Hand-over note after the visit to the robot-contest distributor

They supply school and club teams that enter contests for small walking robots. The bouts are walking, climbing onto low obstacles and carrying light things. Teams want a small two-legged humanoid robot, sold as a kit, that they can build, teach and repair themselves. They expect to sell 1,000 kits a year.

What they need:
- 22 driven joints, because their lessons and motion exercises are written for that number.
- Contest limits: at most 450 mm tall standing upright and 2 kg ready to run. Each foot must fit within 130 x 90 mm.
- Each hand carries 100 g with the arm held out level. A team member may place the load in the hand.
- From standing, it sets one foot flat on a 50 mm step.
- It holds a one-legged crouch, knee bent 60 degrees, with both hands loaded.
- Supply is 11.1 V nominal, which the clubs' chargers suit. One charge gives at least 10 minutes of walking. The battery is changed between bouts without tools.
- Motions are taught over a cable from a computer, without opening the robot. Leave room for a radio receiver and balance sensors, which stronger teams add.
- One switch, reached from above, cuts all drives.
- It is used indoors on wooden floors and smooth plastic plates, and it falls over from standing many times a day.
- Teenagers build it with screwdrivers and ordinary hand tools.

The maker is a small hobby-kit firm with no assembly line. Two people pack the kits by hand, so it wants few different pieces, and no left and right versions where one piece can serve both sides.

**Design reasoning**

**Twenty-two joints on two small feet**

I give each leg six joints, so that a sole can be set flat wherever the foot goes: hip yaw, roll and pitch, knee, ankle pitch and roll. Each arm gets four, and waist and head one each. That makes 22, and leaves none for the hands. A driven thumb would cost a waist or an upper-arm joint, and the brief lets a person load the hand. So the thumb is opened by hand and shut by a spring.

I size the joints at 1.9 kg: an estimated 1.7 kg robot with 100 g in each hand, or 18.6 N. The hips stand 24 mm from the middle, because the waist servo lies between the two hip yaw servos. Standing on one leg with the pelvis level therefore asks 18.6 N x 24 mm = 0.45 N m of the hip roll joint. In a 60 degree crouch with hip over ankle, the knee stands 65 x sin 30 = 32.5 mm off the load line, which asks 0.61 N m. A level arm needs 0.17 N m for its load, 172 mm out, and about 0.16 N m for its own 180 g at mid-length: 0.33 N m together.

Motors in the trunk with belts would lighten the limbs, but a belt has to pass three hip axes, and teenagers have to tension it. I put a complete serial servo at each joint. The one I choose measures 41 x 21 x 30.5 mm, weighs 41.5 g, stalls at 1.37 N m and turns at 430 degrees a second without load. I count half of stall, 0.69 N m, as steady torque. That covers the knee by about a tenth. A servo with half the stall torque would hold 0.34 N m and fail at hip and knee. Using one type everywhere keeps the kit simple, though the head needs far less. The 22 servos weigh 913 g, more than half the robot.

The thigh holds two servos, motor end to motor end. Each reaches 30.5 mm past its axis, so 61 mm is the least length in line, and I take 65. With the thigh level and the shin upright, the sole is then 65 mm up. The knee servo leans forward 40 degrees and its fork 30. This centres the 130 degrees of knee travel on the servo's nose to within 5 degrees, away from the motor.

**Holding a joint from both sides**

A one-sided arm on a knee would carry the weight about 20 mm beside the leg's middle, which puts 0.37 N m of tilt on the servo's output. So hip pitch, knee, ankle pitch, shoulder roll and elbow each have a fork. One arm sits on the spline, the other runs on a plain boss on the servo's back, and both screw to a common base. Two 3 mm dowels, 11 mm apart, carry the torque from arm to base: 1.37 N m / 11 mm = 125 N each at stall, or 18 MPa in shear and 125 x 1.5 / 2.65 = 71 MPa in bending at the root. Moist PA6-GF30, a glass-filled nylon, breaks at about 100 MPa, so the roots, drawn sharp, need a fillet. All ten forks share one base, with two lengths of arm.

The other twelve joints use a round horn. At hip and ankle roll, a free horn on the back gives the second bearing. Yaw joints and shoulder pitch have no room for a second side. There, except at the light head, a moulded supporter surrounds the horn and stops 0.2 mm short of what the horn carries. The servo is to take the ordinary tilt, and the supporter catches knocks. On one leg the hip yaw gets 0.45 N m of tilt. The servo's maker must confirm that, or the 0.2 mm must shrink so that the supporter helps. At the waist it becomes an acetal ring, 31 mm across, under the chest floor.

Between most joints I use 5052-H32 aluminium, 1.2 mm thick, laser cut and mostly bent. At 1,000 to 4,000 pieces a year it needs no tool of its own, and a thin flange fits under the part that turns over it. The hip yoke is of 1.5 mm sheet. Its flat web is 22 mm wide and takes the roll torque as twist. At 1.2 mm that would be 3 x 450 / (22 x 1.2²) = 43 MPa on one leg, but 130 MPa at stall, above the 110 or so at which this sheet yields in shear. At 1.5 mm it is 3 x 1370 / (22 x 1.5²) = 83 MPa at stall. With the hip rolled out 40 degrees, the web's edge lies 23.4 x cos 40 - 11 x sin 40 = 10.85 mm from the servo's middle plane, and the servo's flank 10.5 mm. That leaves 0.35 mm, to be checked on the first build. The thicker sheet also puts the yoke's cheeks 0.3 mm further out, where a fingertip would catch their edge as a bent arm swings back. So they narrow to 14 mm below the web. Even one cheek alone would bear a stall there, with 6 x 1370 / (1.5 x 14²) = 28 MPa. A stalled hip is to be tested. Horns and fork parts run to between 4,000 and 12,000 of each a year and need moulded splines and pins, so they are injection moulded. So are the ABS shells, which mostly have walls of 1.5 to 1.8 mm, with sides drafted by half a degree or more.

The hip yoke is short, 24.9 mm from its web to the roll axis, while the servo's motor corner swings at 32 mm. Roll therefore ends at 40 degrees outward. A full 90 degrees would need a yoke about 10 mm longer, and a taller, less steady robot. I keep 40.

The sole is 116 x 77 mm and stands on two rubber pads. Their inner ends lie 8 mm from the ankle, and the robot's middle 24 mm, so it must sway at least 16 mm before it lifts a foot. A wider inner side would close the 12 mm gap between the feet.

**Chest, battery and leads**

Two bent frames clamp the neck servo and both shoulder servos. They stand on a 2 mm floor that turns on the waist horn. The battery, 30 x 98 x 12 mm, lies across this floor, 13 mm ahead of the waist axis, where it helps to balance the backpack. In the backpack it would add to the weight behind. A moulded holder keeps it off the sheet edges, and it slides out on the right past a catch.

The servos accept 12 V at most, so I choose a lithium pack whose protection board ends the charge at 12.0 V. That leaves about 800 mAh of its 1,000. An ordinary pack charged to 12.6 V must not be used. Its plug fits all the same, so the controller measures the voltage at switch-on and keeps all drives off above 12.1 V. Its reading must be good to 0.1 V. A full pack of the right kind then always starts, and no other starts above 12.2 V, which is still over what the servos accept. Their maker must allow it, or the charge must end at 11.8 V and the drives stay off above 11.9 V.

The controller sits in the backpack under a hatch. Ten leads feed three servos each at most: 3 x 1.35 = 4.05 A at stall, through 5 A plugs. Each servo drops to half current after 1 s, so all 22 draw 14.9 A behind a 15 A main fuse. Leads run outside the limbs with loops past the joints, which makes them easy to replace but lets them snag. Loops that catch in the fall tests need a further guide. Those for legs and pelvis leave the backpack 57.6 mm behind the waist axis, and the pelvis corners sweep 55.5 mm.

The builder first sets each servo's identity, limits and neutral position. Legs are built from the foot up and each finished forearm is hung on its upper arm, then come chest and pelvis. Arms and legs are hung on, the leads are clamped, and the backpack lid goes on over them. No piece comes in left and right. With a window for the plugs in one cheek only, the shin bracket would need a version for each leg, so both cheeks have one.

**Against the brief**

- 22 joints: met.
- Height: met, 403 mm.
- Mass: 1.7 kg by estimate, to be weighed.
- Foot: met, 116 x 77 mm.
- 100 g a hand: the shoulder needs 0.33 of 0.69 N m, so the arm holds it. The thumb pinches with 50 N mm / 19 mm = 2.6 N. At a friction of 0.3 on both sides that holds 1.6 N against 1 N, to be tested.
- 50 mm step: the leg lifts the sole 65 mm with the thigh level, so it reaches that height. Stretched out to it, the ankle lands √(130² - 80²) = 102 mm ahead. Two half soles need 116 mm, so the hips must also move 14 mm forward, or sink 22 mm. Setting the whole sole on the step and balance on the other foot are to be tested.
- One-legged crouch: the knee needs 0.61 of 0.69 N m. That leaves little, so holding and heating are to be tested.
- Supply: met, 11.1 V nominal. Whether the clubs' chargers suit a pack that ends its own charge is to be asked.
- 10 minutes: 0.8 Ah at an estimated 4 A gives 12 minutes, or about 10 if the charge must end at 11.8 V, to be tested.
- Battery change without tools: met, but both arms must be lifted aside, the left one for the finger that pushes the pack out.
- Teaching cable: met, with a socket on top of the backpack. Receiver and sensors have places inside it.
- Stop: met, as the switch beside that socket turns off the transistors ahead of all ten servo leads. The servos have no brakes, so the robot sinks when it is used.
- Falls, grip on smooth plates and building by teenagers: to be tested.
- Few different pieces: 46 are the maker's own, which is a lot for two people to pack. The maker has yet to say whether it can; if not, some must be merged. It would be 48 if the thigh plate, with its plug windows, didn't serve as both inner and outer one, and the shin bracket on both legs.
- No needless left and right versions: met. The shin bracket has a plug window in both cheeks, so that one piece serves both sides. The two foot angles mirror each other, but each foot takes both.

The weakest point is a deep climb. At 90 degrees of knee bend one leg needs 0.86 N m, which the servo gives for only a second. The other foot or the hands must help. If the contests forbid that, which the distributor must tell us, the knee needs 1.72 N m at stall. A hanging arm also passes the pelvis by only about 1.5 mm, an estimate to check on the first build.

design.py (build123d, millimetres) builds the pieces and their assembly, and ends with product, the parts list, where each made piece names the folder of its shop programs. Its other words: bodies: what moves as one, the first standing still; joins: how the copies of a body hold; joints: a tree, each at 0 in the pose drawn; stops: copies that meet at the end of a range; springs: their two ends; cables: drawn only; order: each copy with the way it comes from, and how far; show: about six seconds of the product at work; limbs: a latch, tab or flap that bends as part of its piece; yearly: how many are made in a year; spec: the ratings, loads, sizes and flows of such a product; drives: what moves each axis; tools: tool points with their payload; balances: it walks, flies, swims or balances. Part 1 of 3:

FILE: design.py
"""Upright, it faces +x and its left side is +y. Limbs are laid out upright and then turned joint by joint."""

from collections import defaultdict
from contextlib import contextmanager
from functools import cache
from math import cos, radians, sin

from build123d import *


# Serial robot servo: axis z, motor end toward -x
SERVO_NOSE, SERVO_TAIL, SERVO_SIDE, SERVO_FACE = 10.5, 30.5, 10.5, 15.25
SERVO_CORNER, SERVO_EDGE, SERVO_SEAMS = 1.2, 0.5, (-9.5, 6)
MOUNT_NOSE, MOUNT_MID, MOUNT_TAIL, MOUNT_Y, MOUNT_DEPTH = 8, -10, -28, 8, 6.5
SPLINE_D, SPLINE_ROOT, SPLINE_TEETH, SPLINE_TOP, SPLINE_GRIP = 6, 5.4, 25, 4, 0.04  # 25-tooth servo spline; its sockets are a push fit, tight on the diameter
OUTPUT_DEEP, OUTPUT_THREAD, IDLER_THREAD = 6, 8, 7
IDLER_D, IDLER_H, IDLER_PLAY = 5, 3.2, 0.2
SOCKET_X, SOCKET_Y, SOCKET_DEPTH = -21, 1.8, 4
PLUG, PLUG_PROUD, PLUG_GRIP = (7.6, 2.8), 3, 0.04  # three pins at 2.5 pitch; an angled plug, whose lead leaves it flat over the servo's face
WINDOW = (8.8, 7.4)  # round both plugs
PIVOT_HEAD = (7, 1.5)

# Screw holes
PILOT, CLEAR, HEAD_ROOM, M2 = 1.6, 2.2, 4.2, 2
CLEAR_M3, CENTRE_HOLE = 3.2, 7.4
WIDE_CLEAR, HEAD_HOLE = 2.4, 5  # for a screw across a bend, and round a head that bears on the sheet behind
NUT_SHANK, NUT_BODY = (3.6, 0.8), (4.1, 1.65)  # miniature self-clinching nut M2, 2.8 or more from an edge
NUT_HOLE = NUT_SHANK[0]

# Sheet
SHEET, BEND_R = 1.2, 1.2
BEND = BEND_R + SHEET
BRACKET_PLAY = 0.1  # on each side of a servo that slides in between two flanges; the screws draw them in
BRACKET_OUT = SERVO_FACE + BRACKET_PLAY + SHEET
HEAD_GAP = 2.4  # between a web and the servo over it, for screw heads
LAP = 10.7  # a bracket's edge, from the servo's axis
TAIL_LAP = SERVO_TAIL + LAP - SERVO_SIDE
SEAT = SHEET + HEAD_GAP + SERVO_SIDE  # from a web's outside to the servo's axis
EAR_HOLE = SEAT - MOUNT_Y
EAR = EAR_HOLE + LAP - MOUNT_Y
HORN_ROOM, HUB_ROOM, SHAFT_SLOT, BOSS_HOLE = 17.6, 12, 6.6, 5.4
ANKLE_WEB = 22  # the ankle bracket's web ends short of the motor
END_WINDOW, END_WINDOW_AT = (5, 2.4), 6.1
SHIN_HOLES, CAP_HOLES = ((-12, -5), (-12, 3)), (-22, 2)

# Mouldings
DRAFT, FINE_DRAFT = 1, 0.5
WALL, THIN_WALL = 1.8, 1.5
HORN_D, HORN_LOW, HORN_TOP, HORN_PCD = 17, 0.4, 5.2, 12.5
HORN_POCKET = (3, 3.2, 2.2)  # across, and deep in the horn and the free horn
HORN_EDGE, HORN_PIN, PIN_HOLE, PIN_FUNNEL = 0.4, (1.5, 1), 1.7, 3.6  # two pins centre and clock what is screwed on a horn
ARM_IN, ARM_OUT, ARM_RING, ARM_FLOOR = 3.2, 6.2, 7.2, 5.4  # from the servo's face
ARM_HUB_D, ARM_HUB_LOW, ARM_RING_D, ARM_END_R = 11, 0.4, 12.5, 7.5
SHORT_FORK, LONG_FORK = 24.5, 28  # from the axis to the base's mounting face
BASE_W, BASE_H, BASE_FLOOR, BASE_RIB = 17, 6, 2, 4
KEY_W, KEY_DEEP, KEY_H, KEY_BORE, SIDE_SCREW = 8, 2, 7.5, 7, 4
DOWEL, DOWEL_SPAN, DOWEL_SLOT, DOWEL_GRIP, BASE_END_WALL = (3, 3), 11, 3.2, 0.06, 4.2  # an arm's two dowels carry the joint's torque, 125 N each at stall; each presses between the flanks of a short slot, whose length takes up the scatter of their span
BASE_END = SERVO_FACE + ARM_IN
SUPPORT_NOSE, SUPPORT_TAIL, SUPPORT_SIDE, SUPPORT_CORNER = 13, TAIL_LAP, 12, 2.5
SUPPORT_PLAY, SUPPORT_BORE, SUPPORT_LOBE = 0.2, 17.3, 22  # the play lies between the lobes or the ring and what the horn carries, so that its screws never clamp the joint
THRUST_R = 15.5  # the ring that the chest floor turns over
CUFF_TAIL, CUFF_SKIRT, CUFF_PLAY = 36, 3, 0.15
GUIDE_W, GUIDE_FOOT, GUIDE_WALL, GUIDE_REACH = 6, 1.5, 1.1, 7
SHIN_GUIDE = 165  # degrees from the servo's nose: it points up the shin, clear of the plugs and the ankle's sweep, and its lead curls round into the rear plug
GUIDE_WAY = (5.2, 1.5)  # grips a flat three-core lead of 4.8 x 1.6

# Links
ANKLE_Z, SHIN, THIGH, HIP_Y = 26.5, 65, 65, 24
KNEE_LEAN, SHIN_FORK_LEAN, ANKLE_LEAN = 40, 30, 18  # knee servo, knee fork and ankle servo lean forward
TRUNK, SHOULDER_X = 108, 24  # shoulder axis above and before the hip roll axis
ANKLE_PITCH_Z = ANKLE_Z + SEAT + LONG_FORK
KNEE_Z = ANKLE_PITCH_Z + SHIN
HIP_PITCH_Z = KNEE_Z + THIGH
HIP_Z = HIP_PITCH_Z + LONG_FORK + SEAT
SHOULDER_Z = HIP_Z + TRUNK
SERVO_GAP = 8.5  # between the neck servo and a shoulder servo: a plug comes out in it, and a hanging arm swings clear of the pelvis
CHEST_SIDE = SERVO_SIDE + SERVO_GAP + 2 * SERVO_FACE
SHOULDER_Y = CHEST_SIDE + HORN_TOP + SHORT_FORK
CAP_Z = SHOULDER_Z - SERVO_TAIL - HEAD_GAP - SHEET
ARM_YAW_Z = CAP_Z - SHEET - SERVO_FACE
ELBOW_Z = ARM_YAW_Z - SERVO_FACE - HORN_TOP - SEAT

# Chest; heights from the shoulder axis
CHEST_FRONT, CHEST_BACK = SHOULDER_X + SEAT, SHOULDER_X - SERVO_TAIL - HEAD_GAP - SHEET
TOP_FLANGE, TOP_FLANGE_H, LOW_FLANGE_H = (15.5, 43), 7, 5
FLOOR_SHEET, FLOOR_TAB, FLOOR_TAB_H, FLOOR_HALF = 2, (18, 44), 10, 47
CHEST_FLOOR = -42.2
CHEST_LOW = CHEST_FLOOR + FLOOR_SHEET  # the frames stand on the floor's four ears
FLOOR_SCREW_Y = 25  # four M2x6 clamp the frames to the floor's tabs, metal to metal, with 500 N each at 0.2 N m, and pass their locking nuts by 1.1
FRAME_SCREW_Y, FRAME_SCREW_LOW, FRAME_SCREW_HIGH, PACK_SCREW_Y = 34, -35.2, 3, 13  # these hold only cover and backpack; they pass their locking nuts too, and are seated to 14 MPa on the ABS
LEAD_WINDOW, LEAD_WINDOW_AT, WINDOW_CORNER = (11, 12), (37.5, -17), 2
COLLAR_WALL, COLLAR_H, COLLAR_PLAY = 1.2, 1.8, 0.2  # the backpack's collars line the frame's windows as grommets
BATTERY, BATTERY_X, BATTERY_PLAY, PAD, PAD_CORNER, LINER = (30, 98, 12), 13.3, 0.3, 2, 2, 1
BATTERY_LEAD_X = 9  # where the pack's own lead leaves its end, before its middle
XT30, XT30_PITCH, XT30_GRIP, XT30_NOSE = (20, 5, 10), 5, 7, (6, 3.8, 8.8)  # a mated pair of XT30 plugs, on edge; the grip and the nose of the pack's half
XT30_AT, XT30_SLANT = (2, -41), 45  # on the holder's roof, aslant behind the chest's open side
XT30_GROOVE_X, XT30_GROOVE_R, XT30_GROOVE = 5, 2, 0.4  # the finger grip of the robot's half
JAW, JAW_BARB, JAW_LEAN = (6, 1, 9), 0.3, 2  # two jaws snap into that grip; 5 N draw the pair out, and it is unplugged in the open
HOLDER_ROOF, HOLDER_BOSS, HOLDER_SEAT = 1.2, 7, 1.2  # its screws' heads lie 2 deep in their wells, out of the pack's reach
FINGER_NOTCH, SCREW_NOTCH = (20, 24), (16, 2.2)  # in the holder's closed end and rear wall
CATCH_L, CATCH_H, CATCH_BARB, CATCH_RAMP, CATCH_NIB, CATCH_OPEN = 17, 13, 2.6, (0.8, 4), 2, 9  # a leaf of the holder's front wall; its square barb laps the pack's end by 2.2, and 6 N bend it aside
COVER_SIDE = ((-41, 0), (10, 0), (9.9, 3), (-12, 15), (-30, 15), (-40.8, 6))
COVER_PLAN, COVER_EAR = ((30, 0), (29.9, 3), (13, 15)), 9

# Pelvis and legs
PELVIS_Z = SHOULDER_Z + CHEST_FLOOR - HORN_TOP - SERVO_FACE
YOKE_Z = PELVIS_Z - SERVO_FACE - HORN_TOP
YOKE_R, STRAP_HALF = 9, 11  # round a horn, and at the bends of yoke and neck bracket
YOKE_SHEET = 1.5  # the hip yoke's web takes the roll torque as twist, 83 MPa at stall; its bends have a radius of one thickness
YOKE_WAIST = (7, 8.5)  # half the width of its cheeks, and how far from the web that starts: clear of a bent arm's fingertips
PELVIS_TAB = (21.5, 4)  # behind the lower frame, for the guide that keeps the pelvis lead's loop under the backpack's sweep
THIGH_KINK, SPACER_SCREW, SPACER_PLAY, THIGH_GUIDE = (-6, 20), (-1, 28), 0.3, 15
ANGLE_IN, ANGLE_OUT, ANGLE_FOOT, ANGLE_SHOULDER, ANGLE_Z = 15, 44, 10, 6.5, 6
ANGLE_SCREW_X, ANGLE_SCREWS = 6.5, (-8, 36)
SOLE = ((54, -18, 14), (60, 13, 80), (50, 52, 20), (0, 63, 150), (-50, 52, 20), (-60, 13, 80), (-54, -18, 14))
SOLE_H, SOLE_FLARE, SOLE_EDGE, SOLE_BOSS_D = 11, 8, 3, 4.6
SOLE_STUDS, SOLE_STUD_D, SOLE_DIMPLE = ((46, -7), (49, 14), (42, 38)), 4.4, (33, 9)
SOLE_NOTCH, SOLE_RIB, SOLE_CROSS_RIB = (50, 3), (8, 1, 2), 42
GRIP, GRIP_CORNER, GRIP_AT = (17, 46, 0.5), 6, (41, 15)

# Arms
CAP_IN, CAP_H, CAP_TAB = 12.5, 7.5, (-10, 8.5, 4)
FOREARM_L, FOREARM_W, FOREARM_H, FOREARM_SCREWS, WRIST_BEVEL = 40, 19, 15, (12.5, 31), (3, 25)
FOREARM_OUT = ((0, 0), (FOREARM_L, 0), (39.8, 13), (0, FOREARM_H))
FOREARM_IN = ((0, 0), (FOREARM_L, 0), (39.8, 12), (36, 12), (26, 5, 12), (7, FOREARM_H, 8), (0, FOREARM_H))
FOREARM_BOSS, FOREARM_SEAT, FOREARM_PILOTS = 7.5, 8, (9, 5.5)
HAND = ((0.2, -9), (3, -11), (12, -11), (15, -8), (15, 8.3), (19, 8.3), (27.2, 4), (30.2, -3.5), (34, -2), (30.5, 7), (20, 12.5), (4, 12.5), (0.2, 9))
FINGER_STEP = ((19, 14), (20, 11.8), (30, 6.5), (32, 0.5), (27, -2), (29, -6), (38, -4), (33, 12))
HAND_HALF, HAND_SEAT, HAND_SCREW = 10, 9, (7.5, 6)
HAND_ROOM, SPRING_ROOM, HAND_HOLLOW, POST_HOLE = 7.4, 8.2, (10.5, 10), 11.5  # deep in the cover and in the half that takes the spring; the pilot in the thumb's post
HOLLOW_BEVEL = 2.5  # the hollow's corner follows the bevel at the back of the wrist
TENON_NECK, TENON_HEAD, TENON_HALF, TENON_PLAY = 6, (2, 11), 5, 0.1
THUMB_PIVOT, THUMB_SHUT, THUMB_OPEN = (8, -5.5), -20, 60  # opened by hand, and shut by a spring
THUMB = ((0, -2), (13, -2), (19, 2.5), (17, 5.2), (11.7, 2), (0, 2))
THUMB_HUB_D, THUMB_HALF, THUMB_PLAY, BOSS_D = 7.6, 5, 0.15, 4.4
THUMB_Z, THUMB_RAMP = HAND_ROOM - SPRING_ROOM, (2.2, 30)  # its hub's underside, below the seam; the ramp that picks up the spring's leg
SPRING_WIRE, SPRING_R, SPRING_PITCH, SPRING_COILS, SPRING_FREE = 0.9, 3.1, 0.92, 6, 60  # wound up by SPRING_FREE degrees as it sits: 50 N mm shut, 100 N mm wide open
SPRING_LEG, SPRING_LEAN, SPRING_WAY = 6.5, -35, 3.5  # the thumb's leg crosses the blade at that angle; the other lies in a way in the hand
SPRING_WRAP = 360 * SPRING_COILS + 270 - THUMB_SHUT - SPRING_LEAN
SPRING_H = SPRING_PITCH * SPRING_WRAP / 360
KNUCKLE, KNUCKLE_GROOVE = 13.5, (1, 0.5)

# Head; heights from its underside, depths from its seam
HEAD_Z, HEAD_SEAM, HEAD_H, HEAD_HALF, HEAD_REAR, HEAD_FORE = SHOULDER_Z + 19.5, 3, 35, 17, 19, 24
HEAD_BACK = ((0, 0), (HEAD_H, 0), (34.9, 1.5), (23, 9.5), (22.8, HEAD_REAR), (4, HEAD_REAR), (2, 17))
HEAD_ARCH, HEAD_ARCH_R, HEAD_ARCH_EDGE = 29.5, 27, 1  # the step behind the crown is arched
HEAD_BACK_PLAN = ((HEAD_HALF, 0), (16.8, 5), (13.5, 17), (10.5, HEAD_REAR))
HEAD_FRONT = ((0, 0), (HEAD_H, 0), (34.5, HEAD_FORE), (1.5, 22))
HEAD_FRONT_PLAN = ((HEAD_HALF, 0), (12, 20), (4, 25))
HEAD_SCREWS, TUBE_D, CROWN_HOLE = (9, 18.5), 6.6, 2.5
VISOR, VISOR_AT, VISOR_DEEP = (15, 4), 27, 7
NECK_Z, NECK_X, NECK_H = SHOULDER_Z + SERVO_SIDE + HORN_TOP, 11.2, 26

# Backpack; heights from the shoulder axis, depths from its seam
PACK_DEEP, PACK_HALF, PACK_TOP, PACK_LOW = 25, 48, 23.5, -43.3
PACK_SIDE = ((PACK_LOW, 0), (PACK_TOP, 0), (23.2, 18), (17, PACK_DEEP), (-39.8, PACK_DEEP), (-39.9, 18.5), (-43.1, 15.5))  # the chest floor reaches under the step
PILLAR_SIDE = ((15, 0), (28, 0), (27.8, 9), (20, 15), (15.2, 15))  # under each cheek of the lid
PACK_PLAN = ((PACK_HALF, 0), (47.6, 22), (45, PACK_DEEP))
LID_DEEP, CHEEK_W, NOSE_CUT = 19.5, 13, 9.5
LID_SIDE = ((PACK_LOW, 0), (PACK_TOP, 0), (23.3, 11), (16, LID_DEEP), (-35, LID_DEEP), (-43.1, 11))
LID_STEPS = (((22, 12.6), (20.8, 12.7), (20.7, 14.2)), ((19.4, 15.6), (18.2, 15.7), (18.1, 17.2)))
CHEEK_SIDE = ((-51.5, 0), (28, 0), (27.8, 9), (18, 24), (-28, 24), (-39, 22), (-51.2, 13))
CHEEK_X = PACK_HALF - CHEEK_W / 2
SCOOP, SCOOP_Y = (8.4, 9), 21.5
POST_D, POST_CORE, POST_PILOT, POSTS = 5.4, 3, 7, (19.5, -36.8)
HATCH, HATCH_Y, HATCH_FIELD, HATCH_WINDOW = (69, 49), -9.5, (48, 41, 0.5), (54, 42)
HATCH_SCREW_X, HATCH_SCREWS, HATCH_PILOT = 31, (11, -27), 6.8
LEG_SLOT, TONGUE_PLAY = (33, -37.5), 0.2  # wide, and its upper edge; it is open to the lid's rim, so the lid goes on over the leads, and the base's tongue closes it
OUTLET_DEEP, OUTLET_Y, TONGUE_TIP = 22.5, -40.7, 1.4  # the leads lie on the tongue, under the lid's hood, and leave aft 57.6 from the waist axis; the pelvis sweeps 55.5
BRIDGE_Y, BRIDGE_H, BRIDGE_PITCH, CLAMP_SCREW_X, CLAMP = -33, 9, 6.4, 18.5, (42, 5, 2)  # the leads to pelvis and legs are clamped in the bridge's notches
CLAMPED = ("left hip", "left knee", "pelvis", "right knee", "right hip")
SWITCH_AT, SWITCH, SWITCH_EARS, SWITCH_KNOB, SWITCH_THROW = (-17, 9), (15, 7.5, 8), 21, (4, 4, 6), 4
SWITCH_GUARD, SWITCH_TAGS = (15, 10, 2), (4, 2.5)
PORT_AT, PORT_EARS = (18, 6.5), 12
PORT, PORT_MOUTH, PORT_PLAY = (5.4, 10.2, 9), 6, 0.3  # the computer's socket, behind a window in the top wall
PRY_NOTCH, PRY_NOTCHES, PRY_RIB, SEAM_BAND = (4, 1.5), (9, -28), (0.8, 1, 5), (0.4, 4)  # a rib on each side of a notch; the band runs along the lid's sides
LAMP_AT, LAMP_HOLE, LAMP_LEGS = (4.5, 9), 3.1, (1.25, 4)
BOARD, BOARD_CORNER, BOARD_HOLES, BOARD_Y, BOARD_POST = (63, 41, 1.6), 1.5, (18, 35), HATCH_Y, 5
CHAINS = {"left shoulder": 3, "left elbow": 1, "head": 1, "left knee": 3, "left hip": 2,  # the servos on each lead; five sockets down each edge of the board
          "right shoulder": 3, "right elbow": 1, "pelvis": 3, "right knee": 3, "right hip": 2}
CHAIN_X, CHAIN_PITCH, CHAIN_PLUG_H = 25.5, 7.6, 13  # Molex Nano-Fit
BOARD_SOCKETS = {**{name: (CHAIN_X * (1 if k > 4 else -1), (2 - k % 5) * CHAIN_PITCH, CHAIN_PLUG_H) for k, name in enumerate(CHAINS)},  # x, y and the plug's height
                 "power": (0, 16.8, 16), "lamp": (-8, -4.8, 5), "accelerometer": (0, -4.8, 5), "switch": (8, -4.8, 5),
                 "pitch gyro": (-7.5, -10.6, 5), "roll gyro": (0, -10.6, 5), "receiver": (7.5, -10.6, 5), "computer": (0, -17.2, 7)}
LEAD_D, POWER_D, SIGNAL_D, WIRE_D, LEAD_H = 1.6, 2.6, 1, 0.6, 2.1  # a servo lead lies LEAD_H over the servo's face; it is flat, and drawn round at its thickness
GYRO, ACCELEROMETER, RECEIVER = (18, 12, 5), (14, 18, 5), (16, 24, 7)
GYRO_AT, SIDE_SEAT, LOW_SEAT = (38, 2), (3, 9), (22, 7.5)  # on the floor; on each side wall and on the bottom wall, with their depths

# The hip roll servo lies flat, 25 under the hip yaw horn, and its motor end sweeps a radius of 32: it meets the pelvis just past 40 degrees.
# A hanging arm swings past the pelvis at a shoulder roll of 0; it rolls on to -5 once it is swung forward.
RANGES = {"shoulder pitch": (-135, 135), "shoulder roll": (-5, 180), "arm yaw": (-90, 90), "elbow": (0, 120), "thumb": (0, THUMB_OPEN),
          "hip yaw": (-45, 45), "hip roll": (-15, 40), "hip pitch": (-100, 100), "knee": (0, 130), "ankle pitch": (-80, 110), "ankle roll": (-30, 30),
          "waist": (-90, 90), "head yaw": (-90, 90)}
ANGLES = {"shoulder pitch": (56, 15), "shoulder roll": (32, 5), "arm yaw": (78, 0), "elbow": (110, 111), "thumb": (0, 0),
          "hip yaw": (-7, -10), "hip roll": (29, -2), "hip pitch": (33, -36), "knee": (0, 90), "ankle pitch": (17, 104), "ankle roll": (-2, 0)}
WAIST_ANGLE, HEAD_ANGLE = -9, 0


# ---------------------------------------------------------------- sketches and features that pieces share

def outline(*corners):
    """A face through corners (x, y) or (x, y, radius)."""
    with BuildSketch() as face:
        Polygon(*[c[:2] for c in corners], align=None)
        for c in corners:
            if len(c) > 2:
                fillet(face.vertices().sort_by_distance((c[0], c[1], 0))[0], c[2])
    return face.sketch


def turned(point, angle, origin=(0, 0)):
    """A corner turned about the origin, then shifted; its radius stays."""
    c, s = cos(radians(angle)), sin(radians(angle))
    return (origin[0] + point[0] * c - point[1] * s, origin[1] + point[0] * s + point[1] * c, *point[2:])


def both(*points):
    """The points and their mirror images across the y axis."""
    return [(way * x, y) for x, y in points for way in (1, -1)]


def mounts(*xs):
    return [(x, way * MOUNT_Y) for x in xs for way in (1, -1)]


def horn_holes(angle=45):
    return [turned((HORN_PCD / 2, 0), angle + 90 * k) for k in range(4)]


def horn_pins(spin=0):
    return horn_holes(90 + spin)[::2]


def horn_face(spin=0, pins=True):
    """The holes of a bracket on a horn that is turned by spin."""
    with BuildSketch() as holes:
        Circle(CENTRE_HOLE / 2)
        with Locations(*horn_holes(45 + spin)):
            Circle(CLEAR / 2)
        if pins:
            with Locations(*horn_pins(spin)):
                Circle(PIN_HOLE / 2)
    return holes.sketch


def spline(grip=0):
    return outline(*[turned((((SPLINE_ROOT if k % 2 else SPLINE_D) - grip) / 2, 0), 180 * k / SPLINE_TEETH) for k in range(2 * SPLINE_TEETH)])


def bend(side, start, end, inner=BEND_R, outer=BEND):
    """The quarter round between the web and a flange whose outer face is the plane side."""
    with BuildPart() as corner:
        with BuildSketch(Plane(side.from_local_coords((start, outer, -outer)), side.z_dir * -1, side.x_dir)):
            Circle(outer)
            Circle(inner, mode=Mode.SUBTRACT)
            Rectangle(outer, outer, align=Align.MAX, mode=Mode.INTERSECT)
        extrude(amount=end - start)
    return corner.part


def pegs(places, d, start, end, draft=FINE_DRAFT):
    """Round bosses or cored holes along z, d across at start and wider toward end."""
    with BuildPart() as peg:
        with BuildSketch(Plane.XZ):
            grow = abs(end - start) * sin(radians(draft))
            add(outline((0, start), (d / 2, start), (d / 2 + grow, end), (0, end)))
        revolve(axis=Axis.Z)
    return [Pos(*place) * peg.part for place in places]


def block(centre, size, start, end, draft=FINE_DRAFT):
    """A rib, pocket or notch along z, of that size at start and wider toward end."""
    grow = 2 * abs(end - start) * sin(radians(draft))
    with BuildPart() as piece:
        with BuildSketch(Plane((*centre, end), (1, 0, 0), (0, 0, start - end))):
            Rectangle(size[0] + grow, size[1] + grow)
        extrude(amount=abs(end - start), taper=draft)
    return piece.part


def faceted(side, plan, inset=0):
    """A closed shell's body over z = 0 from its side view (y, z) and half its plan (x, z); inset gives the room inside."""
    below = -3 * WALL
    views = ((Plane.YZ, [(side[0][0], below), (side[1][0], below), *side[1:], side[0]], Mode.ADD),
             (Plane.XZ, [(plan[0][0], below), *plan, *[(-x, z) for x, z in plan[::-1]], (-plan[0][0], below)], Mode.INTERSECT))
    with BuildPart() as body:
        for plane, corners, mode in views:
            with BuildSketch(plane):
                add(outline(*corners))
                if inset:
                    offset(amount=-inset, kind=Kind.INTERSECTION)
            extrude(amount=2 * PACK_HALF, both=True, mode=mode)
        split(bisect_by=Plane.XY)
    return body.part


# ---------------------------------------------------------------- bought parts

def make_servo_case():
    middle, length = (SERVO_NOSE - SERVO_TAIL) / 2, SERVO_NOSE + SERVO_TAIL
    with BuildPart() as case:
        with BuildSketch(Plane.XY.offset(-SERVO_FACE)) as section:
            with Locations((middle, 0)):
                Rectangle(length, 2 * SERVO_SIDE)
            chamfer(section.vertices(), SERVO_CORNER)
        extrude(amount=2 * SERVO_FACE)
        chamfer(case.edges().filter_by(Plane.XY), SERVO_EDGE)  # leads it in between a bracket's flanges
        with BuildSketch(*[Plane.XY.offset(z) for z in SERVO_SEAMS]):  # seams of the three case parts
            with Locations((middle, 0)):
                Rectangle(length + 1, 2 * SERVO_SIDE + 1)
            add(offset(section.sketch_local, -0.25, kind=Kind.INTERSECTION, mode=Mode.PRIVATE), mode=Mode.SUBTRACT)
        extrude(amount=0.3, mode=Mode.SUBTRACT)
        with Locations(Plane.XY.offset(SERVO_FACE)):
            Hole(SPLINE_D / 2 + 0.05, OUTPUT_DEEP)
            with Locations(*mounts(MOUNT_NOSE, MOUNT_TAIL)):
                Hole(PILOT / 2, MOUNT_DEPTH)
        back = Plane((0, 0, -SERVO_FACE), (1, 0, 0), (0, 0, -1))
        with BuildSketch(back):
            Circle(IDLER_D / 2)
        extrude(amount=IDLER_H)
        with Locations(back.offset(IDLER_H)):
            Hole(1.5, IDLER_THREAD)
        with Locations(back):
            with Locations(*mounts(MOUNT_NOSE, MOUNT_MID, MOUNT_TAIL)):
                Hole(PILOT / 2, MOUNT_DEPTH)
        with BuildSketch(back):
            with Locations((SOCKET_X, SOCKET_Y), (SOCKET_X, -SOCKET_Y)):
                add(plug_section())
        extrude(amount=-SOCKET_DEPTH, mode=Mode.SUBTRACT)
    return case.part


def make_servo_output():
    """z = 0 is the case's face."""
    with BuildPart() as output:
        with BuildSketch():
            Circle(SPLINE_D / 2)
        extrude(amount=-OUTPUT_DEEP + 0.05)
        with BuildSketch():
            add(spline())
        extrude(amount=SPLINE_TOP)
        with Locations((0, 0, SPLINE_TOP)):
            Hole(1.5, OUTPUT_THREAD)
    return output.part


def plug_section():
    with BuildSketch() as section:
        Rectangle(*PLUG)
        chamfer(section.vertices().group_by(Axis.Y)[-1], 0.6)  # key
    return section.sketch


def make_plug():
    """z = 0 is the servo's face."""
    with BuildPart() as plug:
        with BuildSketch(Plane.XY.offset(-SOCKET_DEPTH)):
            add(plug_section())
            offset(amount=PLUG_GRIP / 2, kind=Kind.INTERSECTION)
        extrude(amount=SOCKET_DEPTH + PLUG_PROUD)
    return plug.part


def screw(d, length, head_d, head_h, point):
    with BuildPart() as piece:
        with BuildSketch(Plane.XZ):
            add(outline((0, -length), (point[0] / 2, -length), (d / 2, point[1] - length), (d / 2, 0), (head_d / 2, 0), (head_d / 2, head_h / 2), (head_d / 3, head_h), (0, head_h)))
        revolve(axis=Axis.Z)
        with BuildSketch(Plane.XY.offset(head_h)):
            Rectangle(d, d / 4)
            Rectangle(d / 4, d)
        extrude(amount=-head_h / 2, mode=Mode.SUBTRACT)
    return piece.part


def make_tapping_screw(length):
    return screw(2, length, 3.8, 1.66, (0.4, 1.6))


def make_m2_screw(length):
    return screw(2, length, 4, 1.6, (1.5, 0.24))


def make_centre_screw():
    return screw(3, 8, 5.6, 2.4, (2.3, 0.36))


def make_pivot_screw():
    return screw(3, 6, *PIVOT_HEAD, (2.3, 0.36))


def make_clinch_nut():
    """z = 0 is the sheet's face; the shank lies in its hole."""
    with BuildPart() as nut:
        with BuildSketch(Plane.XZ):
            (shank, deep), (body, high) = NUT_SHANK, NUT_BODY
            add(outline((M2 / 2, -deep), (shank / 2, -deep), (shank / 2, 0), (body / 2, 0), (body / 2, high), (M2 / 2, high)))
        revolve(axis=Axis.Z)
    return nut.part


def module(size, edge=0.8):
    """A cased unit that lies on z = 0."""
    with BuildPart() as unit:
        with BuildSketch():
            RectangleRounded(*size[:2], 1.5 * edge)
        extrude(amount=size[2])
        chamfer(unit.edges().group_by(Axis.Z)[-1], edge)
    return unit.part


def make_battery():
    with BuildPart() as pack:
        Box(*BATTERY, align=(Align.CENTER, Align.CENTER, Align.MIN))
        fillet(pack.edges().filter_by(Axis.Y), 2)
    return pack.part


def xt30_nose(grip=0):
    """From the face where the halves meet, along x; the chamfers key it."""
    with BuildPart() as nose:
        with BuildSketch(Plane.YZ.offset(XT30_GRIP - XT30[0] / 2)) as section:
            with Locations((0, XT30[2] / 2)):
                Rectangle(XT30_NOSE[1] + grip, XT30_NOSE[2] + grip)
            chamfer(section.vertices().group_by(Axis.Y)[-1], 1)
        extrude(amount=XT30_NOSE[0])
    return nose.part


def make_battery_plug():
    """The pack's half; the origin is under the middle of the mated pair."""
    with BuildPart() as plug:
        add(module(XT30, 0.6))
        split(bisect_by=Plane.YZ.offset(XT30_GRIP - XT30[0] / 2), keep=Keep.BOTTOM)
        add(xt30_nose(PLUG_GRIP))
    return plug.part


def make_supply_plug():
    """The robot's half."""
    with BuildPart() as plug:
        add(module(XT30, 0.6))
        split(bisect_by=Plane.YZ.offset(XT30_GRIP - XT30[0] / 2))
        add(xt30_nose(), mode=Mode.SUBTRACT)
        with Locations(*[(XT30_GROOVE_X, way * (XT30[1] / 2 + XT30_GROOVE_R - XT30_GROOVE)) for way in (1, -1)]):
            Hole(XT30_GROOVE_R)
    return plug.part


def make_gyro():
    return module(GYRO)


def make_accelerometer():
    return module(ACCELEROMETER)


def make_receiver():
    return module(RECEIVER)


def make_switch_body():
    """z = 0 bears on the inside of the wall."""
    with BuildPart() as body:
        with BuildSketch():
            Rectangle(*SWITCH[:2])
        extrude(amount=-SWITCH[2])
        with BuildSketch():
            RectangleRounded(SWITCH_EARS + 5, SWITCH[1], 2)
            with Locations(*both((SWITCH_EARS / 2, 0))):
                Circle(M2 / 2, mode=Mode.SUBTRACT)
        extrude(amount=-1.5)
        with BuildSketch():
            Rectangle(SWITCH_KNOB[0] + SWITCH_THROW, SWITCH_KNOB[1] + 0.2)
        extrude(amount=-2, mode=Mode.SUBTRACT)
        with BuildSketch(Plane.XY.offset(-SWITCH[2])):  # solder tags
            with Locations(*both((SWITCH_TAGS[0], 0))):
                Rectangle(0.6, 3)
        extrude(amount=-SWITCH_TAGS[1])
    return body.part


def make_switch_slider():
    with BuildPart() as slider:
        with BuildSketch(Plane.XY.offset(-1.95)):
            Rectangle(*SWITCH_KNOB[:2])
        extrude(amount=SWITCH_KNOB[2] + 1)
        chamfer(slider.edges().group_by(Axis.Z)[-1], 0.4)
    return slider.part


def make_computer_socket():
    """z = 0 bears on the inside of the wall."""
    with BuildPart() as body:
        with BuildSketch():
            Rectangle(*PORT[:2])
        extrude(amount=-PORT[2])
        with BuildSketch():
            SlotCenterToCenter(PORT_EARS, PORT[0])
            with Locations(*both((PORT_EARS / 2, 0))):
                Circle(M2 / 2, mode=Mode.SUBTRACT)
        extrude(amount=-1.5)
        with BuildSketch():
            add(plug_section(), rotation=90)
        extrude(amount=-PORT_MOUTH, mode=Mode.SUBTRACT)
        with BuildSketch(Plane.XY.offset(-PORT_MOUTH)):  # pins
            with GridLocations(0, 2.5, 1, 3):
                Rectangle(0.64, 0.64)
        extrude(amount=PORT_MOUTH - 1)
    return body.part


def make_lamp():
    with BuildPart() as lamp:
        with BuildSketch(Plane.XZ):
            add(outline((0, 0), (1.9, 0), (1.9, 1), (1.5, 1), (1.5, 5.16, 1.4), (0, 5.16)))
        revolve(axis=Axis.Z)
        with BuildSketch():
            with Locations(*both((LAMP_LEGS[0], 0))):
                Rectangle(0.5, 0.5)
        extrude(amount=-LAMP_LEGS[1])
    return lamp.part


# ---------------------------------------------------------------- mouldings of the joints

def dowels(places, d, length, face):
    """Pins that stand on a face, each with its lead-in."""
    with BuildPart() as pin:
        Cylinder(d / 2, length, align=(Align.CENTER, Align.CENTER, Align.MIN))
        chamfer(pin.edges().group_by(Axis.Z)[-1], 0.3)
    return [face * Pos(*place) * pin.part for place in places]


def horn_disc(pocket):
    with BuildPart() as disc:
        add(pegs([(0, 0)], HORN_D - 0.15, HORN_LOW, HORN_TOP, DRAFT))
        chamfer(disc.edges().filter_by(Plane.XY), HORN_EDGE)
        add(dowels(horn_pins(), *HORN_PIN, Plane.XY.offset(HORN_TOP)))
        with Locations(*horn_holes()):
            Hole(PILOT / 2)
        add(pegs([turned((HORN_PCD / 2 - 0.5, 0), 90 * k) for k in range(4)], HORN_POCKET[0], HORN_LOW + pocket, 0), mode=Mode.SUBTRACT)
    return disc.part


def spline_socket(mouth):
    """The room for the spline, with its lead-in, and the centre screw's hole."""
    with BuildPart() as room:
        with BuildSketch():
            add(spline(SPLINE_GRIP))
        extrude(amount=SPLINE_TOP)
        with BuildSketch(Plane.XZ):
            add(outline((0, 0), (SPLINE_D / 2 + 0.5, 0), (SPLINE_D / 2 + 0.5, mouth), (SPLINE_D / 2 + 0.2, mouth + 0.3), (0, mouth + 0.3)))
        revolve(axis=Axis.Z)
        Cylinder(CLEAR_M3 / 2, ARM_RING + 1, align=(Align.CENTER, Align.CENTER, Align.MIN))
    return room.part


def idler_bore(mouth):
    """The bore that runs on the idler boss, with its lead-in, and the room for the pivot screw's head."""
    r, step, head = (IDLER_D + IDLER_PLAY) / 2, IDLER_H - IDLER_PLAY, CENTRE_HOLE / 2
    with BuildPart() as room:
        with BuildSketch(Plane.XZ):
            add(outline((0, 0), (r + 0.3, 0), (r + 0.3, mouth), (r, mouth + 0.3), (r, step), (head, step), (head + 0.1, ARM_RING + 1), (0, ARM_RING + 1)))
        revolve(axis=Axis.Z)
    return room.part


def make_horn():
    """z = 0 is the servo's face."""
    with BuildPart() as horn:
        add(horn_disc(HORN_POCKET[1]))
        add(spline_socket(HORN_LOW), mode=Mode.SUBTRACT)
    return horn.part


def make_free_horn():
    with BuildPart() as horn:
        add(horn_disc(HORN_POCKET[2]))
        add(idler_bore(HORN_LOW), mode=Mode.SUBTRACT)
    return horn.part


def fork_arm_shape(reach, driven):
    """z = 0 is the servo's face; at the far end a screw draws its two dowels into the base."""
    half, screw_x = BASE_W / 2, reach - SIDE_SCREW
    with BuildPart() as arm:
        with BuildSketch(Plane.XY.offset(ARM_IN)):
            Circle(ARM_END_R)
            add(outline((0, -ARM_END_R), (reach - KEY_H, -half), (reach, -half, 1.5), (reach, half, 1.5), (reach - KEY_H, half), (0, ARM_END_R)))
        extrude(amount=ARM_OUT - ARM_IN, taper=3 * DRAFT)
        chamfer(arm.edges().group_by(Axis.Z)[-1], 0.6)
        add(pegs([(0, 0)], ARM_RING_D - 1.5, ARM_RING, ARM_OUT, 45))
        add(pegs([(0, 0)], ARM_HUB_D, ARM_HUB_LOW, ARM_IN, DRAFT))
        add(dowels([(reach - BASE_H / 2, way * DOWEL_SPAN / 2) for way in (1, -1)], *DOWEL, Plane((0, 0, ARM_IN), (1, 0, 0), (0, 0, -1))))
        with Locations((screw_x, 0, ARM_OUT)):
            CounterBoreHole(CLEAR / 2, HEAD_ROOM / 2, ARM_OUT - ARM_IN - WALL)
        if driven:
            add(spline_socket(ARM_HUB_LOW), mode=Mode.SUBTRACT)
            add(pegs([(0, 0)], CENTRE_HOLE, ARM_FLOOR, ARM_RING + 1, DRAFT), mode=Mode.SUBTRACT)
        else:
            add(idler_bore(ARM_HUB_LOW), mode=Mode.SUBTRACT)
    return arm.part


def make_long_drive_arm():
    return fork_arm_shape(LONG_FORK, True)


def make_long_idler_arm():
    return fork_arm_shape(LONG_FORK, False)


def make_short_drive_arm():
    return fork_arm_shape(SHORT_FORK, True)


def make_short_idler_arm():
    return fork_arm_shape(SHORT_FORK, False)


def make_fork_base():
    """z = 0 is the mounting face. Four pilots take a bracket's screws or a horn's pins, four plain holes those for a horn or the forearm."""
    with BuildPart() as base:
        with BuildSketch(Plane.XZ):
            add(outline((-BASE_W / 2, 0), (BASE_W / 2, 0), (BASE_W / 2 - 0.1, BASE_H), (0.1 - BASE_W / 2, BASE_H)))
        extrude(amount=BASE_END, both=True)
        add(block((0, 0), (BASE_W - 2 * THIN_WALL - 0.3, 2 * (BASE_END - BASE_END_WALL)), BASE_FLOOR, BASE_H + 1), mode=Mode.SUBTRACT)
        with BuildSketch(Plane.XZ.offset(-BASE_END)):  # pads round the arms' screws
            add(outline((-KEY_W / 2, 0), (KEY_W / 2, 0), (KEY_W / 2 - 0.1, KEY_H, 1), (0.1 - KEY_W / 2, KEY_H, 1)))
        key = extrude(amount=KEY_DEEP)
        mirror(key, Plane.XZ)
        for way in (1, -1):
            add(block((0, way * (BASE_END - 1 - KEY_BORE / 2)), (BASE_RIB, KEY_BORE + 1), KEY_H - 0.5, BASE_FLOOR))
            add(block((way * (HORN_PCD / 2 + 0.6), 0), (1.6, BASE_RIB - 0.1), BASE_H, BASE_FLOOR))
        add(pegs(horn_holes(0), BASE_RIB - 0.2, BASE_H, BASE_FLOOR))
        with Locations(*horn_holes(0)):
            Hole(PILOT / 2)
        with Locations(*horn_holes()):
            Hole(CLEAR / 2)
        Hole(CENTRE_HOLE / 2 - 0.5)
        for way in (1, -1):
            with Locations(Plane((0, way * BASE_END, SIDE_SCREW), (1, 0, 0), (0, way, 0))):
                Hole(PILOT / 2, KEY_BORE)
        seats = [Plane((x, y, BASE_H / 2), (1, 0, 0), (0, y, 0)) for x, y in both((DOWEL_SPAN / 2, BASE_END), (DOWEL_SPAN / 2, -BASE_END))]
        with BuildSketch(*seats):
            SlotOverall(DOWEL_SLOT, DOWEL[0] - DOWEL_GRIP)
        extrude(amount=-DOWEL[1] - 0.2, mode=Mode.SUBTRACT)
        with Locations(*seats):
            CounterSinkHole(DOWEL[0] / 2 - 0.3, DOWEL[0] / 2 + 0.3, DOWEL[1], 90)
    return base.part


def support_outline(tail):
    return outline(*[(x, y, SUPPORT_CORNER) for x, y in ((-tail, -SUPPORT_SIDE), (SUPPORT_NOSE, -SUPPORT_SIDE), (SUPPORT_NOSE, SUPPORT_SIDE), (-tail, SUPPORT_SIDE))])


def supporter(tail, seat):
    """A plate with four lobes round the horn; the screw heads lie between them. It lies seat over the servo's face."""
    top = HORN_TOP - SUPPORT_PLAY - seat
    lobe = (SUPPORT_LOBE, 2 * MOUNT_Y - HEAD_ROOM - 1)
    with BuildPart() as plate:
        with BuildSketch():
            add(support_outline(tail))
        extrude(amount=WALL, taper=DRAFT)
        add([block((0, 0), size, top, WALL, DRAFT) for size in (lobe, lobe[::-1])])
        add(pegs([(0, 0)], SUPPORT_BORE, -0.1, top + 1), mode=Mode.SUBTRACT)
        with Locations(*mounts(MOUNT_NOSE, MOUNT_TAIL)):
            Hole(CLEAR / 2)
    return plate.part


def make_supporter():
    """Lies on the frame over a servo's face, and bears the horn's rim and what the horn carries when a side load tilts them."""
    return supporter(SUPPORT_TAIL, SHEET)


def make_waist_supporter():
    """The waist's plain bearing: the horn turns in its bore, and the chest floor over its ring, which bears when a knock or a fall tilts the trunk on the spline."""
    top = HORN_TOP - SUPPORT_PLAY - SHEET
    with BuildPart() as bearing:
        with BuildSketch():
            Circle(THRUST_R)
            add(outline((-SUPPORT_TAIL, -SUPPORT_SIDE, SUPPORT_CORNER), (0, -SUPPORT_SIDE), (0, SUPPORT_SIDE), (-SUPPORT_TAIL, SUPPORT_SIDE, SUPPORT_CORNER)))
        extrude(amount=WALL)
        with BuildSketch(Plane.XZ):
            add(outline((THRUST_R - WALL, WALL), (THRUST_R, WALL), (THRUST_R - 0.05, top, 0.3), (THRUST_R - WALL + 0.05, top, 0.3)))
        revolve(axis=Axis.Z)
        add(pegs([(0, 0)], SUPPORT_BORE, -0.1, top), mode=Mode.SUBTRACT)
        with Locations(*mounts(MOUNT_NOSE, MOUNT_TAIL)):
            Hole(CLEAR / 2)
    return bearing.part


def make_arm_supporter():
    """Lies on the servo itself, and grips it with a skirt."""
    with BuildPart() as cuff:
        add(supporter(CUFF_TAIL, 0))
        with BuildSketch(Plane((0, 0, 0), (1, 0, 0), (0, 0, -1))):
            add(support_outline(CUFF_TAIL))
        extrude(amount=CUFF_SKIRT, taper=DRAFT)
        add(block(((SERVO_NOSE - SERVO_TAIL) / 2, 0), (SERVO_NOSE + SERVO_TAIL + 2 * CUFF_PLAY, 2 * (SERVO_SIDE + CUFF_PLAY)), 0, -CUFF_SKIRT - 1, DRAFT), mode=Mode.SUBTRACT)
        add(block((-(CUFF_TAIL + SERVO_TAIL) / 2, 0), (2.5, 2 * SERVO_SIDE - 2), 0, -CUFF_SKIRT - 1, DRAFT), mode=Mode.SUBTRACT)
    return cuff.part


def make_cable_guide():
    """The lead passes along y under the bridge."""
    with BuildPart() as guide:
        with BuildSketch():
            Circle(GUIDE_W / 2)
            Rectangle(GUIDE_REACH, GUIDE_W, align=(Align.MIN, Align.CENTER))
        extrude(amount=GUIDE_FOOT)
        with BuildSketch(Plane.XZ):
            x0, x1, top = GUIDE_REACH - GUIDE_WAY[0] / 2, GUIDE_REACH + GUIDE_WAY[0] / 2, GUIDE_WAY[1] + GUIDE_FOOT
            add(outline((x0 - GUIDE_WALL, 0), (x1 + GUIDE_WALL, 0), (x1 + GUIDE_WALL - 0.1, top, 1.5), (x0 - GUIDE_WALL + 0.1, top, 1)))
        extrude(amount=GUIDE_W / 2, both=True)
        with BuildSketch(Plane.XZ):
            add(outline((x0, -1), (x1, -1), (x1, GUIDE_WAY[1], 0.6), (x0, GUIDE_WAY[1], 0.6)))
        extrude(amount=GUIDE_W, both=True, mode=Mode.SUBTRACT)
        Hole(CLEAR / 2)
    return guide.part


# ---------------------------------------------------------------- sheet: each web lies on z = 0, and its flanges rise

def make_side_bracket(web=TAIL_LAP):
    """Takes a servo by its long side; the servo's axis lies along y at z = SEAT."""
    half, side = BRACKET_OUT, Plane.XZ.offset(BRACKET_OUT)
    with BuildPart() as bracket:
        with BuildSketch():
            add(outline((-web, BEND - half), (LAP, BEND - half), (LAP, half - BEND), (-web, half - BEND)))
        extrude(amount=SHEET)
        with BuildSketch(side):
            tail = [(-web, BEND), (-web, BEND + 0.8), (-TAIL_LAP, BEND + 0.8, 1)] if web < TAIL_LAP else [(-web, BEND)]
            add(outline(*tail, (-TAIL_LAP, EAR, 2), (LAP, EAR, 1), (LAP, BEND)))
            with Locations((0, SEAT)):
                Circle(HORN_ROOM / 2, mode=Mode.SUBTRACT)
            with Locations((MOUNT_NOSE, EAR_HOLE), (MOUNT_TAIL, EAR_HOLE)):
                Circle(CLEAR / 2, mode=Mode.SUBTRACT)
        extrude(amount=-SHEET)
        add(bend(side, -web, LAP))
        mirror(about=Plane.XZ)
        with BuildSketch():
            add(horn_face(45, web == TAIL_LAP))
        extrude(amount=SHEET, mode=Mode.SUBTRACT)
    return bracket.part


def make_ankle_bracket():
    return make_side_bracket(ANKLE_WEB)


def make_end_bracket():
    """Takes the shoulder roll servo by its motor end."""
    half, side = BRACKET_OUT, Plane.YZ.offset(BRACKET_OUT)
    with BuildPart() as bracket:
        with BuildSketch(side):
            add(outline((-LAP, BEND), (LAP, BEND), (LAP, EAR, 2), (-LAP, EAR, 2)))
            with Locations(*both((MOUNT_Y, EAR_HOLE))):
                Circle(CLEAR / 2, mode=Mode.SUBTRACT)
            with Locations((0, END_WINDOW_AT)):
                RectangleRounded(*END_WINDOW, 0.6, mode=Mode.SUBTRACT)
        extrude(amount=-SHEET)
        add(bend(side, -LAP, LAP))
        mirror(about=Plane.YZ)
        with BuildSketch():
            Rectangle(2 * (half - BEND), 2 * LAP)
            Circle(BOSS_HOLE / 2, mode=Mode.SUBTRACT)
            with Locations(*mounts(MOUNT_NOSE, MOUNT_MID)):
                Circle(CLEAR / 2, mode=Mode.SUBTRACT)
        extrude(amount=SHEET)
    return bracket.part


def make_arm_cap():
    """Lies over the back of the arm yaw servo."""
    half, side = CAP_IN + SHEET, Plane.XZ.offset(CAP_IN + SHEET)
    with BuildPart() as cap:
        with BuildSketch():
            add(outline((-TAIL_LAP, BEND - half), (LAP, BEND - half), (LAP, half - BEND), (-TAIL_LAP, half - BEND)))
            Circle(BOSS_HOLE / 2, mode=Mode.SUBTRACT)
            with Locations(*mounts(MOUNT_NOSE, MOUNT_MID, MOUNT_TAIL)):
                Circle(CLEAR / 2, mode=Mode.SUBTRACT)
            with Locations((SOCKET_X, 0)):
                RectangleRounded(*WINDOW, 0.6, mode=Mode.SUBTRACT)
        extrude(amount=SHEET)
        with BuildSketch(side):
            add(outline((-TAIL_LAP, BEND), (LAP, BEND), (LAP, CAP_H, 2), (-TAIL_LAP, CAP_H, 2)))
            with Locations(CAP_TAB[:2]):
                Circle(CAP_TAB[2])
                Circle(NUT_HOLE / 2, mode=Mode.SUBTRACT)
            with Locations(*[(x, (BEND + CAP_H) / 2) for x in CAP_HOLES]):
                Circle(CLEAR / 2, mode=Mode.SUBTRACT)
        extrude(amount=-SHEET)
        add(bend(side, -TAIL_LAP, LAP))
        mirror(about=Plane.XZ)
    return cap.part


def make_hip_yoke():
    """The horns' pins run up the slots in its cheeks. The free horn slides back on its boss by HORN_LOW, which is the room to push the leg in."""
    half, drop, corner = SERVO_FACE + HORN_TOP + YOKE_SHEET, YOKE_Z - HIP_Z, 2 * YOKE_SHEET
    side = Plane.YZ.offset(half)
    with BuildPart() as yoke:
        with BuildSketch():
            Rectangle(2 * (half - corner), 2 * STRAP_HALF)
            add(horn_face(90), mode=Mode.SUBTRACT)
        extrude(amount=YOKE_SHEET)
        with BuildSketch(side):
            waist, start = YOKE_WAIST
            add(outline((-STRAP_HALF, corner), (STRAP_HALF, corner), (waist, start, 3), (waist, drop), (-waist, drop), (-waist, start, 3)))
            with Locations((0, drop)):
                Circle(YOKE_R)
                add(horn_face(pins=False), mode=Mode.SUBTRACT)
                SlotCenterToCenter(HORN_PCD, PIN_HOLE, rotation=90, mode=Mode.SUBTRACT)
                add(outline((PIN_HOLE / 2, HORN_PCD / 2), (PIN_HOLE / 2, HORN_PCD / 2 + 0.8), (PIN_FUNNEL / 2, YOKE_R), (-PIN_FUNNEL / 2, YOKE_R), (-PIN_HOLE / 2, HORN_PCD / 2 + 0.8), (-PIN_HOLE / 2, HORN_PCD / 2)), mode=Mode.SUBTRACT)
        extrude(amount=-YOKE_SHEET)
        add(bend(side, -STRAP_HALF, STRAP_HALF, YOKE_SHEET, corner))
        mirror(about=Plane.YZ)
    return yoke.part


def on_knee(point):
    """A point of the knee servo in the thigh's side view, whose origin is the knee."""
    return turned(point, -90 - KNEE_LEAN)


def on_hip(point):
    return turned(point, 90, (0, THIGH))


def make_thigh_plate():
    """Serves as inner and outer plate; the plugs use the outer one's windows."""
    with BuildPart() as plate:
        with BuildSketch():
            add(outline(on_hip((LAP, LAP, 2)), on_hip((LAP, -LAP, 2)), on_hip((-TAIL_LAP, -LAP)), on_knee((-TAIL_LAP, -LAP)), on_knee((-TAIL_LAP, LAP, 1.5)),
                        on_knee((LAP, LAP, 2)), on_knee((LAP, -LAP, 2)), on_knee((-5, -LAP, 4)), (*THIGH_KINK, 8), on_hip((-TAIL_LAP, LAP, 8))))
            for on, angle in ((on_hip, 90), (on_knee, -90 - KNEE_LEAN)):
                with Locations(on((0, 0))):
                    Circle(HUB_ROOM / 2, mode=Mode.SUBTRACT)
                with Locations(*map(on, mounts(MOUNT_NOSE, MOUNT_TAIL))):
                    Circle(CLEAR / 2, mode=Mode.SUBTRACT)
                with Locations(on((SOCKET_X, 0))):
                    RectangleRounded(*WINDOW, 0.6, rotation=angle, mode=Mode.SUBTRACT)
            with Locations(SPACER_SCREW):
                Circle(CLEAR / 2, mode=Mode.SUBTRACT)
        extrude(amount=SHEET)
    return plate.part


SHIN_ANKLE = (-SHIN * sin(radians(SHIN_FORK_LEAN)), SHIN * cos(radians(SHIN_FORK_LEAN)) - LONG_FORK)
SHIN_SCREWS = [*mounts(MOUNT_NOSE), (MOUNT_TAIL, -MOUNT_Y)]


def on_ankle(point):
    """A point of the ankle pitch servo in the side view of the shin bracket."""
    return turned(point, 90 + SHIN_FORK_LEAN + ANKLE_LEAN, SHIN_ANKLE)

def make_shin_bracket():
    """The web carries the knee fork; the servo slides in between the cheeks. Both have a window for the plugs, so that one piece serves both legs."""
    half, edge, side = BRACKET_OUT, BASE_W / 2 + 0.5, Plane.XZ.offset(BRACKET_OUT)
    with BuildPart() as shin:
        with BuildSketch():
            Rectangle(2 * edge, 2 * (half - BEND))
            add(horn_face(-45, False), mode=Mode.SUBTRACT)
        extrude(amount=SHEET)
        with BuildSketch(side):
            add(outline((-edge, BEND), (edge, BEND), (edge, BEND + 3, 3), on_ankle((LAP, -LAP, 2)), on_ankle((LAP, LAP, 2)), on_ankle((-24, LAP, 3))))
            with Locations(Location(on_ankle((0, 0)), 90 + SHIN_FORK_LEAN + ANKLE_LEAN)):
                Circle(HUB_ROOM / 2, mode=Mode.SUBTRACT)
                Rectangle(2 * LAP, SHAFT_SLOT, align=(Align.MIN, Align.CENTER), mode=Mode.SUBTRACT)
                with Locations(*SHIN_SCREWS, *SHIN_HOLES):
                    Circle(CLEAR / 2, mode=Mode.SUBTRACT)
        extrude(amount=-SHEET)
        add(bend(side, -edge, edge))
        mirror(about=Plane.XZ)
        with BuildSketch(Plane.XZ):
            with Locations(on_ankle((SOCKET_X, 0))):
                RectangleRounded(*WINDOW, 0.6, rotation=90 + SHIN_FORK_LEAN + ANKLE_LEAN)
        extrude(amount=2 * half, both=True, mode=Mode.SUBTRACT)
    return shin.part


def foot_angle(hand):
    """The upright's outer face, y = 0, lies on the horn; the long end points to hand * x."""
    rise, inner, outer = ANKLE_Z - ANGLE_Z, -hand * ANGLE_IN, hand * ANGLE_OUT
    with BuildPart() as angle:
        with BuildSketch():
            add(outline((inner, BEND), (outer, BEND), (outer, ANGLE_FOOT, 2), (inner, ANGLE_FOOT, 2)))
            with Locations(*[(hand * x, ANGLE_SCREW_X) for x in ANGLE_SCREWS]):
                Circle(CLEAR / 2, mode=Mode.SUBTRACT)
        extrude(amount=SHEET)
        with BuildSketch(Plane.XZ):
            top = rise + YOKE_R
            add(outline((inner, BEND), (outer, BEND), (outer, ANGLE_SHOULDER, 3), (hand * 5, top, YOKE_R), (-hand * 8.5, top, YOKE_R - 1.5), (inner, ANGLE_SHOULDER, 3)))
            with Locations((0, rise)):
                add(horn_face(), mode=Mode.SUBTRACT)
        extrude(amount=-SHEET)
        add(bend(Plane.XZ, min(inner, outer), max(inner, outer)))
    return angle.part


def make_foot_angle_a():
    return foot_angle(1)


def make_foot_angle_b():
    return foot_angle(-1)


def pelvis_frame(upper):
    """Ties the waist servo to both hip yaw servos, above or below."""
    x, y = SUPPORT_SIDE, HIP_Y + TAIL_LAP
    with BuildPart() as frame:
        with BuildSketch():
            add(outline((-x, -y, 3), (x, -y, 3), (x, -LAP, 3), (TAIL_LAP, -LAP, 2), (TAIL_LAP, LAP, 2), (x, LAP, 3), (x, y, 3), (-x, y, 3)))
            if upper:
                Circle(THRUST_R)
            else:
                with Locations((-PELVIS_TAB[0], 0)):
                    Circle(PELVIS_TAB[1])
                    Rectangle(PELVIS_TAB[0] - x, 2 * PELVIS_TAB[1], align=(Align.MIN, Align.CENTER))
                    Circle(NUT_HOLE / 2, mode=Mode.SUBTRACT)
            for angle, at, driven in ((180, 0, upper), (-90, HIP_Y, not upper), (90, -HIP_Y, not upper)):
                with Locations(Location((0, at), angle)):
                    Circle((HORN_ROOM if driven else BOSS_HOLE) / 2, mode=Mode.SUBTRACT)
                    with Locations(*mounts(MOUNT_NOSE, MOUNT_TAIL)):
                        Circle(CLEAR / 2, mode=Mode.SUBTRACT)
                    if not driven:
                        with Locations((SOCKET_X, 0)):
                            RectangleRounded(*WINDOW, 0.6, mode=Mode.SUBTRACT)
        extrude(amount=SHEET)
    return frame.part


def make_upper_pelvis_frame():
    return pelvis_frame(True)


def make_lower_pelvis_frame():
    return pelvis_frame(False)


def lead_windows(margin=0):
    with BuildSketch() as windows:
        with Locations(*both(LEAD_WINDOW_AT)):
            RectangleRounded(LEAD_WINDOW[0] + 2 * margin, LEAD_WINDOW[1] + 2 * margin, WINDOW_CORNER + margin)
    return windows.sketch


TAB_SCREWS = ((FLOOR_SCREW_Y, FRAME_SCREW_LOW), (FRAME_SCREW_Y, FRAME_SCREW_LOW))
FLOOR_SCREWS = both(TAB_SCREWS[0])


def chest_frame(front):
    """y is the height from the shoulder axis. Side flanges take the shoulder servos, the middle tab the neck servo."""
    half, top = CHEST_SIDE + SHEET, SERVO_SIDE + SHEET
    side, roof = Plane.YZ.offset(half), Plane((0, top, 0), (-1, 0, 0), (0, 1, 0))
    with BuildPart() as frame:
        with BuildSketch():
            add(outline((BEND - half, CHEST_LOW), (half - BEND, CHEST_LOW), (half - BEND, top - BEND), (BEND - half, top - BEND)))
            with Locations(*both(*TAB_SCREWS)):
                Circle(WIDE_CLEAR / 2, mode=Mode.SUBTRACT)
            with Locations(*both((FRAME_SCREW_Y if front else PACK_SCREW_Y, FRAME_SCREW_HIGH))):
                Circle(NUT_HOLE / 2, mode=Mode.SUBTRACT)
            add(lead_windows(0 if front else COLLAR_WALL + COLLAR_PLAY), mode=Mode.SUBTRACT)
        extrude(amount=SHEET)
        with BuildSketch(side):
            add(outline((CHEST_LOW, BEND), (top - BEND, BEND), (LAP, BEND + 1.5), (LAP, EAR, 1), (-LAP, EAR, 1), (-LAP, LOW_FLANGE_H, 1), (CHEST_LOW, LOW_FLANGE_H, 1)))
            with Locations(*both((MOUNT_Y, EAR_HOLE))):
                Circle(CLEAR / 2, mode=Mode.SUBTRACT)
            if front:
                with Locations((0, SEAT)):
                    Circle(HORN_ROOM / 2, mode=Mode.SUBTRACT)
        extrude(amount=-SHEET)
        add(bend(side, CHEST_LOW, top - BEND))
        with BuildSketch(roof):
            add(outline((TOP_FLANGE[0], BEND), (TOP_FLANGE[1], BEND), (TOP_FLANGE[1], TOP_FLANGE_H, 1.5), (TOP_FLANGE[0], TOP_FLANGE_H, 1.5)))
            add(outline((-LAP, BEND), (LAP, BEND), (LAP, EAR, 1), (-LAP, EAR, 1)))
            with Locations(*both((MOUNT_Y, EAR_HOLE))):
                Circle(CLEAR / 2, mode=Mode.SUBTRACT)
            if front:
                with Locations((0, SEAT)):
                    Circle(HORN_ROOM / 2, mode=Mode.SUBTRACT)
        extrude(amount=-SHEET)
        add(bend(roof, *TOP_FLANGE))
        add(bend(roof, -LAP, LAP))
        mirror(about=Plane.YZ)
    return frame.part


def make_front_chest_frame():
    return chest_frame(True)


def make_back_chest_frame():
    return chest_frame(False)


def make_chest_floor():
    """Carries the battery, sits on the waist horn at its origin, and turns over the waist supporter's ring. The frames stand on its ears. Its bends have a radius of one thickness."""
    x0, x1, corner = CHEST_BACK + SHEET, CHEST_FRONT - SHEET, 2 * FLOOR_SHEET
    ear, side_edge = FLOOR_TAB[1] + FLOOR_SHEET, CHEST_SIDE + SHEET
    with BuildPart() as floor:
        with BuildSketch():
            add(outline((x0 + corner, -ear), (x1 - corner, -ear), (x1 - corner, ear), (x0 + corner, ear)))
            add(outline((CHEST_BACK, ear, 0.5), (CHEST_FRONT, ear, 0.5), (CHEST_FRONT, side_edge, 2), (CHEST_BACK, side_edge, 2)))
            Circle(THRUST_R)
            add(horn_face(), mode=Mode.SUBTRACT)
        extrude(amount=FLOOR_SHEET)
        for side in (Plane.YZ.offset(x1), Plane((x0, 0, 0), (0, -1, 0), (-1, 0, 0))):
            with BuildSketch(side):
                add(outline((FLOOR_TAB[0], corner), (FLOOR_TAB[1], corner), (FLOOR_TAB[1], FLOOR_TAB_H, 2), (FLOOR_TAB[0], FLOOR_TAB_H, 2)))
                with Locations(*[(y, z - CHEST_FLOOR) for y, z in TAB_SCREWS]):
                    Circle(NUT_HOLE / 2, mode=Mode.SUBTRACT)
            extrude(amount=-FLOOR_SHEET)
            add(bend(side, *FLOOR_TAB, FLOOR_SHEET, corner))
        mirror(about=Plane.XZ)
    return floor.part


def make_neck_bracket():
    side = Plane.YZ.offset(NECK_X)
    with BuildPart() as neck:
        with BuildSketch():
            Circle(YOKE_R)
            split(bisect_by=Plane.YZ, keep=Keep.BOTTOM)
            add(outline((0, -YOKE_R), (NECK_X - BEND, -STRAP_HALF), (NECK_X - BEND, STRAP_HALF), (0, YOKE_R)))
            add(horn_face(), mode=Mode.SUBTRACT)
        extrude(amount=SHEET)
        with BuildSketch(side):
            add(outline((-STRAP_HALF, BEND), (STRAP_HALF, BEND), (YOKE_R, NECK_H, 4), (-YOKE_R, NECK_H, 4)))
            with Locations(*[(0, HEAD_Z - NECK_Z + z) for z in HEAD_SCREWS]):
                Circle(CLEAR / 2, mode=Mode.SUBTRACT)
        extrude(amount=-SHEET)
        add(bend(side, -STRAP_HALF, STRAP_HALF))
    return neck.part
